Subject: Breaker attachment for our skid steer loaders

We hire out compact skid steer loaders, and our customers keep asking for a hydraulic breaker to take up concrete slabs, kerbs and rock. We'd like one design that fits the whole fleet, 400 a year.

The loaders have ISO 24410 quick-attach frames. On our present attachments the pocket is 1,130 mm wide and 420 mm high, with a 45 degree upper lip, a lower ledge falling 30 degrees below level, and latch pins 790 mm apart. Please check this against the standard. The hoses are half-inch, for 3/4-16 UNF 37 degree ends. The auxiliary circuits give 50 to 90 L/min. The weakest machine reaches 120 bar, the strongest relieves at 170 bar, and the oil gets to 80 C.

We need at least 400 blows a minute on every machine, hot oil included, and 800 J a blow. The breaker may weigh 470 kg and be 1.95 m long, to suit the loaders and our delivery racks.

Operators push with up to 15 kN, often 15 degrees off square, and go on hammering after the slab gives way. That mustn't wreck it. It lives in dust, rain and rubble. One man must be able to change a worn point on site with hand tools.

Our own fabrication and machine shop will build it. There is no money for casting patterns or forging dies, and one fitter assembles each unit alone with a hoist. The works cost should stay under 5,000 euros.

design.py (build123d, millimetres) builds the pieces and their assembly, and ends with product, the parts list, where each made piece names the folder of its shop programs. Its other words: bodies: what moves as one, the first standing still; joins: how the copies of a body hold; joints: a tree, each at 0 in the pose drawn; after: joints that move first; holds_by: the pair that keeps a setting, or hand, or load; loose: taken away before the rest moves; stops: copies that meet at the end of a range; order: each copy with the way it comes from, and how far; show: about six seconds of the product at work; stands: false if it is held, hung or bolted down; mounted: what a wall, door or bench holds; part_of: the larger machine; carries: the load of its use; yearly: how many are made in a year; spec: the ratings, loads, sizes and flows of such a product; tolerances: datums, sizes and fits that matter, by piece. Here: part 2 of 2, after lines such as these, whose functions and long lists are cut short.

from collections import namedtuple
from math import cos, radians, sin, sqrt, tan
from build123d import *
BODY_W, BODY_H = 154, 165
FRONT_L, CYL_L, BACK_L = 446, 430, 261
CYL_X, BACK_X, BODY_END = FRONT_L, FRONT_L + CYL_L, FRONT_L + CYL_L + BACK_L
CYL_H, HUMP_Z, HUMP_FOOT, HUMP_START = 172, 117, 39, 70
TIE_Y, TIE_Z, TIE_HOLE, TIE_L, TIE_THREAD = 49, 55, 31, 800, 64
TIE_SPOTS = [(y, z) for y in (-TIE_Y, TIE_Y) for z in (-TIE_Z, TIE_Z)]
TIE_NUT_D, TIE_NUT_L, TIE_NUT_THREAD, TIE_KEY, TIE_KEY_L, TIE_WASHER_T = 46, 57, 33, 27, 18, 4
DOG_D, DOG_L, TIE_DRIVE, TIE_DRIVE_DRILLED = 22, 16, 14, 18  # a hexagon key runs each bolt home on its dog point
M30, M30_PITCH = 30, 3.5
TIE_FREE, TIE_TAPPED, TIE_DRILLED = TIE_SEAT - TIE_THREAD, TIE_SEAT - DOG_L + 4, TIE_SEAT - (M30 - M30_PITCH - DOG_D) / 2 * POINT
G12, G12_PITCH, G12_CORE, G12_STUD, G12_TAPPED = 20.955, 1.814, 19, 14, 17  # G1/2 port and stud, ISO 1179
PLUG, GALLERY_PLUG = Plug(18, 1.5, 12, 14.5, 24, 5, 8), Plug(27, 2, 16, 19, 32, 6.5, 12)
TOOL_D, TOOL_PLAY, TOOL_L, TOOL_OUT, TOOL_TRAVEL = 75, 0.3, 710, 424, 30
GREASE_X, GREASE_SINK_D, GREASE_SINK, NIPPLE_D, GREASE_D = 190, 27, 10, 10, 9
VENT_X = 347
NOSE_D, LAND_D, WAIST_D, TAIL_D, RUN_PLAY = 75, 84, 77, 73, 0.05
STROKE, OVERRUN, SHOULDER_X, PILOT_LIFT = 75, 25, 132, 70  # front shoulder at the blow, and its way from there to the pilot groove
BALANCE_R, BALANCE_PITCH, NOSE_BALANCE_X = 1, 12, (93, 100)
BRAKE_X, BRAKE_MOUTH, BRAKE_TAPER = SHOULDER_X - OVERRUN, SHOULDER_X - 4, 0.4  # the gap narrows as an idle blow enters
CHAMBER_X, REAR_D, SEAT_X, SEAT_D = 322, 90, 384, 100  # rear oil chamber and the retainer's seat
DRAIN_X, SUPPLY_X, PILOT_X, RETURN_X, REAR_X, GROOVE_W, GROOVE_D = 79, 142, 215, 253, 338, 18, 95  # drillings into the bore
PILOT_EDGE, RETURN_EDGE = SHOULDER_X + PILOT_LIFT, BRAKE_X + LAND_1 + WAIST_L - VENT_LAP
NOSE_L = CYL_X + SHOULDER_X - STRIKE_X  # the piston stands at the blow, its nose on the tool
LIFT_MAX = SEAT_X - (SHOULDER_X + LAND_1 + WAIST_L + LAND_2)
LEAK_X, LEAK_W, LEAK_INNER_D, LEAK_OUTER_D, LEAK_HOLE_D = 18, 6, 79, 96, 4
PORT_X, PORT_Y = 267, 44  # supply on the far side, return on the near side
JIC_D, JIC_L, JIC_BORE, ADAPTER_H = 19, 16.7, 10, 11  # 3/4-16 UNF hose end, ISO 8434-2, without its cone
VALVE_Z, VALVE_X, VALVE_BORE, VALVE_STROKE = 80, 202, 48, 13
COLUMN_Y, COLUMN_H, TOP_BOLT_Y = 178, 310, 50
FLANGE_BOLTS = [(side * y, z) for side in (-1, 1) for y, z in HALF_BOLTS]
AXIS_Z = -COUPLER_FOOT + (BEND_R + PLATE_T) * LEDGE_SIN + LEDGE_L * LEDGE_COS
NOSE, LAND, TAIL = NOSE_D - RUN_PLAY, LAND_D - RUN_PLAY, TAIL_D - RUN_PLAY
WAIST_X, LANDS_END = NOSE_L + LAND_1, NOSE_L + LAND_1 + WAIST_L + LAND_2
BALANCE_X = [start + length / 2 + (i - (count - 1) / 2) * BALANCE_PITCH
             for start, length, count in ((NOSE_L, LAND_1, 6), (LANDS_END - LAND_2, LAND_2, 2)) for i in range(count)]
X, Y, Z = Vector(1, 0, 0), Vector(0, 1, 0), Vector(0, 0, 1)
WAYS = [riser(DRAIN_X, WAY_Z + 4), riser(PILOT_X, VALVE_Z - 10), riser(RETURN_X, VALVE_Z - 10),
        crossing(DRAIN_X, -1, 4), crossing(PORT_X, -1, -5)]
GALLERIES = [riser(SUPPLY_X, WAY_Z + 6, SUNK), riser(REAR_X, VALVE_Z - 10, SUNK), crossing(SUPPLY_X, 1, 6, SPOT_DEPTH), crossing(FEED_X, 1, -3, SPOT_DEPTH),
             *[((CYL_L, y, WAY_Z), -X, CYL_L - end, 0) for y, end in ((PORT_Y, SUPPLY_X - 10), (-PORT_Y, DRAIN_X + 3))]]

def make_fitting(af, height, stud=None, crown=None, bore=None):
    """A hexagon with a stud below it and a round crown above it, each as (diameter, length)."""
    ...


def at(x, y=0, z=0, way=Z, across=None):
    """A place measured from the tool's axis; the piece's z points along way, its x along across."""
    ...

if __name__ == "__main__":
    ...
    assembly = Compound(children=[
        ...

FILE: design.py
        at(VENT_X, 0, BODY_H / 2) * make_fitting(27, 10, (PLUG.d, PLUG.length), bore=5),  # Air check valve-1
        at(GREASE_X, 0, BODY_H / 2 - GREASE_SINK) * make_fitting(11, 3, (NIPPLE_D, 5.5), (6.5, 6), 2),  # Grease nipple-1
    ])


def copies(name, *numbers):
    """Names of copies: copies("Web", 2) gives the first two, copies("Web", 3, 5) the third to the fifth."""
    first, last = numbers if len(numbers) == 2 else (1, numbers[0])
    return [f"{name}-{n}" for n in range(first, last + 1)]

def made(name, material, finish, **more):
    return {name: {"folder": name.lower().replace(" ", "_"), "material": material, "finish": finish, **more}}


def thread(male, d, pitch, start, end):
    return {"male": male, "d": d, "pitch": pitch, "from": list(start), "to": list(end)}


def screwed(name, d, pitch, length):
    return {"bought": name, "material": "steel", "finish": "zinc steel", "threads": [thread(True, d, pitch, (0, 0, 0), (0, 0, -length))]}


def bands(size, d, *ends):
    """A tolerance on each length of this diameter that ends at one of these stations."""
    return [{"at": [x - 3, 0, d / 2], "size": size} for x in ends]


def put(names, way, travel):
    return {"put": [names] if isinstance(names, str) else names, "from": list(way), "travel": travel}


PAINT = "light grey paint"
PLATE = "structural steel S355"  # the three bent plates are of its cold-forming grade S355MC
ALLOY = "alloy steel 42CrMo4"  # bought quenched and tempered to 30 HRC; tool, tool pin and washers are hardened again
CASE = "case-hardening steel 16MnCr5"
WELDED = ["Coupler plate", "Top lip", "Edge strip", "Web", "Gusset", "Mount flange", "Half flange", "Near side plate",
          "Far side plate", "Front pad", "Rear pad", "Bolt boss"]
SIDE_PLATES = ["Near side plate-1", "Far side plate-1"]
SUPPLY_MOUTH, RETURN_MOUTH = ([CYL_X + PORT_X, y, AXIS_Z + HUMP_Z + ADAPTER_H] for y in (PORT_Y, -PORT_Y))
REAR_CHAMBER, PILOT_LINE, DRAIN = ([CYL_X + x, 0, AXIS_Z + 52] for x in (REAR_X, PILOT_X, DRAIN_X))
TAIL_DRAIN = [CYL_X + SEAT_X + LEAK_X, 0, AXIS_Z + (TAIL_D + LEAK_INNER_D) / 4]
BLOW = [{"move": {"piston": STROKE}, "seconds": 0.8}, {"move": {"valve": VALVE_STROKE}, "seconds": 0.15},
        {"move": {"piston": 0}, "seconds": 0.2}, {"move": {"piston": -20, "tool": -20, "valve": 0}, "seconds": 0.15},
        {"move": {"piston": 0, "tool": 0}, "seconds": 0.7}]

product = {
    "name": "Hydraulic breaker for a skid steer loader",
    "yearly": 400,
    "pieces": {
        **{key: value for name in WELDED for key, value in made(name, PLATE, PAINT).items()},

        **made("Front head", ALLOY, PAINT, threads=[
            thread(False, M30, M30_PITCH, (FRONT_L - TIE_FREE, y, z), (FRONT_L - TIE_TAPPED, y, z)) for y, z in TIE_SPOTS]),
        **made("Cylinder", CASE, PAINT),
        **made("Back head", ALLOY, PAINT),

        # Through bolts are run home with thread locker before the cylinder goes on; their nuts take 1,200 N m
        **made("Through bolt", ALLOY, "blackened steel", threads=[
            thread(True, M30, M30_PITCH, (x, 0, 0), (end, 0, 0)) for x, end in ((DOG_L, TIE_THREAD), (TIE_L - TIE_THREAD, TIE_L))]),
        **made("Through nut", ALLOY, "blackened steel", threads=[thread(False, M30, M30_PITCH, (0, 0, 0), (TIE_NUT_THREAD, 0, 0))]),
        **made("Through washer", ALLOY, "blackened steel"),
        **made("Outer bush", CASE, PAINT),
        **made("Ring bush", CASE, "steel"),
        **made("Tool", ALLOY, "steel"),
        **made("Tool pin", ALLOY, "steel"),
        **made("Piston", CASE, "steel"),
        **made("Seal retainer", ALLOY, "steel"),
        **made("Valve", CASE, "steel"),
        **made("Valve sleeve", CASE, "steel"),
        **made("Valve plug", ALLOY, "blackened steel"),
        "Flange bolt": {"bought": "ISO4017 M20x70"},  # class 10.9, at 400 N m on faces masked from paint
        "Flange washer": {"bought": "ISO7089 M20"},
        "Flange nut": {"bought": "nylon-insert lock nut ISO 7040 M20, class 10", "material": "steel", "finish": "zinc steel",
                       "threads": [thread(False, 20, 2.5, (0, 0, 0), (0, 0, 22))]},
        "Side bolt": {"bought": "hexagon bolt ISO 4014 M30x250, class 10.9", "material": "steel", "finish": "zinc steel",
                      "threads": [thread(True, M30, M30_PITCH, (0, 0, -165), (0, 0, -250))]},
        "Side washer": {"bought": "hardened washer ISO 7089 M30, 300 HV", "material": "steel", "finish": "zinc steel"},
        # Side nuts take thread locker and 700 N m, on faces masked from paint, once the flange bolts are tight; more would bow the pads.
        "Side nut": {"bought": "hexagon nut DIN 934 M30, class 10", "material": "steel", "finish": "zinc steel",
                     "threads": [thread(False, M30, M30_PITCH, (0, 0, 0), (0, 0, 24))]},
        "Stop pin": {"bought": "coiled spring pin ISO 8748 16x120", "material": "spring steel", "finish": "blackened steel"},
        "Wiper": {"bought": "rod wiper 75 x 85 x 6 x 8, polyurethane", "material": "TPU", "finish": "blue rubber"},
        "Rod seal": {"bought": "U-seal 75 x 85 x 6, polyurethane", "material": "TPU", "finish": "blue rubber"},
        "Step seal": {"bought": "step seal for a 73 mm rod, PTFE with NBR energiser", "material": "rubber NBR", "finish": "black rubber"},
        "Gas seal": {"bought": "gas seal 73 x 83 x 6, NBR", "material": "rubber NBR", "finish": "black rubber"},
        "Oil O-ring": {"bought": "ORING 95x3", "material": "rubber NBR"},
        "Gas O-ring": {"bought": "ORING 87x3", "material": "rubber NBR"},
        "Valve O-ring": {"bought": "ORING 43x3", "material": "rubber NBR"},
        "Plug": screwed("screw plug ISO 9974-4 M18x1.5 with captive NBR seal, 400 bar", PLUG.d, PLUG.pitch, PLUG.length),
        "Gallery plug": screwed("screw plug ISO 9974-4 M27x2 with captive NBR seal, 400 bar", GALLERY_PLUG.d, GALLERY_PLUG.pitch, GALLERY_PLUG.length),
        "Adapter": screwed("hose adapter G1/2 with captive seal to 3/4-16 JIC, 315 bar", G12, G12_PITCH, G12_STUD),
        "Dust cap": {"bought": "push-on dust cap for 3/4-16 JIC", "material": "LDPE", "finish": "light grey plastic"},
        "Charging valve": screwed("nitrogen charging valve G1/2 with seal and cap", G12, G12_PITCH, G12_STUD),
        "Air check valve": screwed("air check valve M18x1.5", PLUG.d, PLUG.pitch, PLUG.length),
        "Grease nipple": screwed("grease nipple DIN 71412 M10x1", NIPPLE_D, 1, 5.5),
    },
    "tolerances": {  # nose and lands seal by their clearance alone
        "Piston": {"features": bands("h5", NOSE, NOSE_L) + bands("h5", LAND, *BALANCE_X, WAIST_X, LANDS_END)},
        "Cylinder": {"features": bands("H5", NOSE_D, *NOSE_BALANCE_X, BRAKE_X) + bands("H5", LAND_D, PILOT_EDGE, RETURN_EDGE, CHAMBER_X - 3)}},
    "bodies": {"frame": ["Coupler plate-1"], "piston": ["Piston-1"], "tool": ["Tool-1"], "valve": ["Valve-1"],
               "supply cap": ["Dust cap-1"], "return cap": ["Dust cap-2"]},
    "joins": [  # the welds are MIG fillets, but for the top lip's groove weld
        *[[name, "Coupler plate-1", "weld"] for name in ["Top lip-1", *copies("Edge strip", 2), *copies("Web", 2), *copies("Gusset", 4)]],
        *[[name, "Top lip-1", "weld"] for name in copies("Edge strip", 2)],
        *[[name, "Mount flange-1", "weld"] for name in copies("Web", 2) + copies("Gusset", 4)],
        *[[f"Gusset-{n}", f"Web-{(n + 1) // 2}", "weld"] for n in range(1, 5)],
        *[[f"{name}-{n}", plate, "weld"] for n, plate in enumerate(SIDE_PLATES, 1) for name in ("Half flange", "Front pad", "Rear pad")],
        *[[name, "Near side plate-1", "weld"] for name in copies("Bolt boss", 6)],
        *[[name, "Front head-1", "press"] for name in ["Outer bush-1", "Ring bush-1", *copies("Stop pin", 3)]],
    ],
    "joints": [
        {"name": "tool", "type": "slide", "on": "frame", "moves": "tool", "at": [0, 0, AXIS_Z], "axis": [1, 0, 0],
         "range": [-TOOL_TRAVEL, 0], "holds_by": "load"},
        {"name": "piston", "type": "slide", "on": "frame", "moves": "piston", "at": [CYL_X + SHOULDER_X, 0, AXIS_Z], "axis": [1, 0, 0],
         "range": [-OVERRUN, LIFT_MAX], "after": {"tool": -TOOL_TRAVEL}, "holds_by": "load"},
        {"name": "valve", "type": "slide", "on": "frame", "moves": "valve", "at": [CYL_X + PORT_X, 0, AXIS_Z + VALVE_Z], "axis": [1, 0, 0],
         "range": [0, VALVE_STROKE], "holds_by": "load"},
        *[{"name": name, "type": "slide", "on": "frame", "moves": name, "at": mouth, "axis": [0, 0, 1], "range": [0, 20], "loose": True}
          for name, mouth in (("supply cap", SUPPLY_MOUTH), ("return cap", RETURN_MOUTH))],
    ],
    "stops": [
        {"joint": "tool", "at": 0, "between": ["Tool-1", "Ring bush-1"]},
        {"joint": "tool", "at": -TOOL_TRAVEL, "between": ["Tool-1", "Tool pin-1"]},
        {"joint": "piston", "at": -OVERRUN, "between": ["Piston-1", "Cylinder-1"]},
        {"joint": "piston", "at": LIFT_MAX, "between": ["Piston-1", "Seal retainer-1"]},
        {"joint": "valve", "at": 0, "between": ["Valve-1", "Cylinder-1"]},
        {"joint": "valve", "at": VALVE_STROKE, "between": ["Valve-1", "Valve plug-1"]},
    ],
    "order": [
        {"group": "coupler", "steps": [
            {"put": ["Coupler plate-1"]}, put(copies("Edge strip", 2), X, 90), put("Top lip-1", Z, 80),
            put(copies("Web", 2), -X, 50), put(copies("Gusset", 4), -X, 100), put("Mount flange-1", -X, 50)]},
        {"group": "near bracket", "steps": [
            {"put": ["Near side plate-1"]}, put(["Front pad-1", "Rear pad-1"], Y, 50), put(copies("Bolt boss", 6), -Y, 30), put("Half flange-1", X, 50)]},
        {"group": "far bracket", "steps": [
            {"put": ["Far side plate-1"]}, put(["Front pad-2", "Rear pad-2"], -Y, 50), put("Half flange-2", X, 50)]},
        {"group": "retainer", "steps": [
            {"put": ["Seal retainer-1"]}, put(copies("Step seal", 2), -X, 40), put(["Gas seal-1", "Oil O-ring-1", "Gas O-ring-1"], X, 40)]},
        {"group": "valve", "steps": [{"put": ["Valve sleeve-1"]}, put("Valve-1", -X, 200), put("Valve O-ring-2", X, 20)]},
        {"group": "valve plug", "steps": [{"put": ["Valve plug-1"]}, put("Valve O-ring-1", X, 20)]},
        {"group": "cylinder", "steps": [
            {"put": ["Cylinder-1"]}, *[put(f"{name}-{n}", -way, 30) for name, drillings in (("Plug", WAYS), ("Gallery plug", GALLERIES))
                                       for n, (_, way, *_) in enumerate(drillings, 1)],
            put([*copies("Rod seal", 2), "Wiper-1"], -X, 60), put("Piston-1", X, 610),
            put("@retainer", X, 90), put("@valve", X, 240), put("@valve plug", X, 40)]},
        {"put": ["Front head-1"]}, put("Ring bush-1", -X, 260), put("Outer bush-1", -X, 110), put(copies("Stop pin", 2), Z, 150),
        put(["Grease nipple-1", "Air check valve-1"], Z, 30), put(copies("Through bolt", 4), X, 140),
        put("@cylinder", X, 850), put("Back head-1", X, 270), put(copies("Through washer", 4), X, 70), put(copies("Through nut", 4), X, 60),
        put("Charging valve-1", X, 20), put(copies("Adapter", 2), Z, 20), put(copies("Dust cap", 2), Z, 20),
        put("@near bracket", -Y, 150), put("@far bracket", Y, 150),
        put(copies("Side bolt", 6), -Y, 270), put(copies("Side washer", 6), Y, 40), put(copies("Side nut", 6), Y, 40),
        put("@coupler", X, 100),
        *[{"put": [f"Flange bolt-{n}"], "path": [[72, 0, 0], [0, 2.5 * y, 0] if abs(y) == COLUMN_Y else [0, 0, 80]]}
          for n, (y, _) in enumerate(FLANGE_BOLTS, 1)],
        put(copies("Flange washer", 10), -X, 40), put(copies("Flange nut", 10), -X, 40),
        put("Tool-1", -X, 300), put("Tool pin-1", Z, 150), put("Stop pin-3", -Y, 150),  # the nitrogen goes in last
    ],
    "show": BLOW * 3,
    "carries": [{"on": ["Tool-1"], "newtons": 15000, "way": [1, 0, 0]}],
    "spec": {
        "size": [1860, 1160, 480], "grams": 437000,
        "mates": [["Cylinder-1", "G1/2"]],
        "loads": [{"in": "Cylinder-1", "bar": 172}, {"in": "Back head-1", "bar": 40},
                  *[{"on": "Tool-1", "newtons": 4000, "way": way, "at": [-TOOL_OUT, 0, AXIS_Z]} for way in ([0, 0, 1], [0, 1, 0])]],  # thrust 15 degrees off square
        "flows": [
            {"of": "hydraulic oil", "bar": 172, "in": SUPPLY_MOUTH, "out": REAR_CHAMBER, "open": {"valve": VALVE_STROKE}, "shut": {"valve": 0}, "bore": 9.5},
            {"of": "hydraulic oil", "bar": 172, "in": REAR_CHAMBER, "out": RETURN_MOUTH, "open": {"valve": 0}, "shut": {"valve": VALVE_STROKE}, "bore": 9.5},
            {"of": "hydraulic oil", "bar": 172, "in": SUPPLY_MOUTH, "out": PILOT_LINE, "open": {"piston": STROKE}, "shut": {"piston": 0}},
            *[{"of": "hydraulic oil", "bar": 172, "in": PILOT_LINE, "out": RETURN_MOUTH, "open": blow, "shut": {"piston": STROKE}, "bore": 2.5}
              for blow in ({"piston": 0}, {"piston": -OVERRUN, "tool": -TOOL_TRAVEL})],
            *[{"of": "hydraulic oil", "bar": 20, "in": drain, "out": RETURN_MOUTH, "bore": 2.5} for drain in (DRAIN, TAIL_DRAIN)]]},
    "stands": False,
    "mounted": ["Coupler plate-1", "Top lip-1"],
    "part_of": "skid steer loader",
}
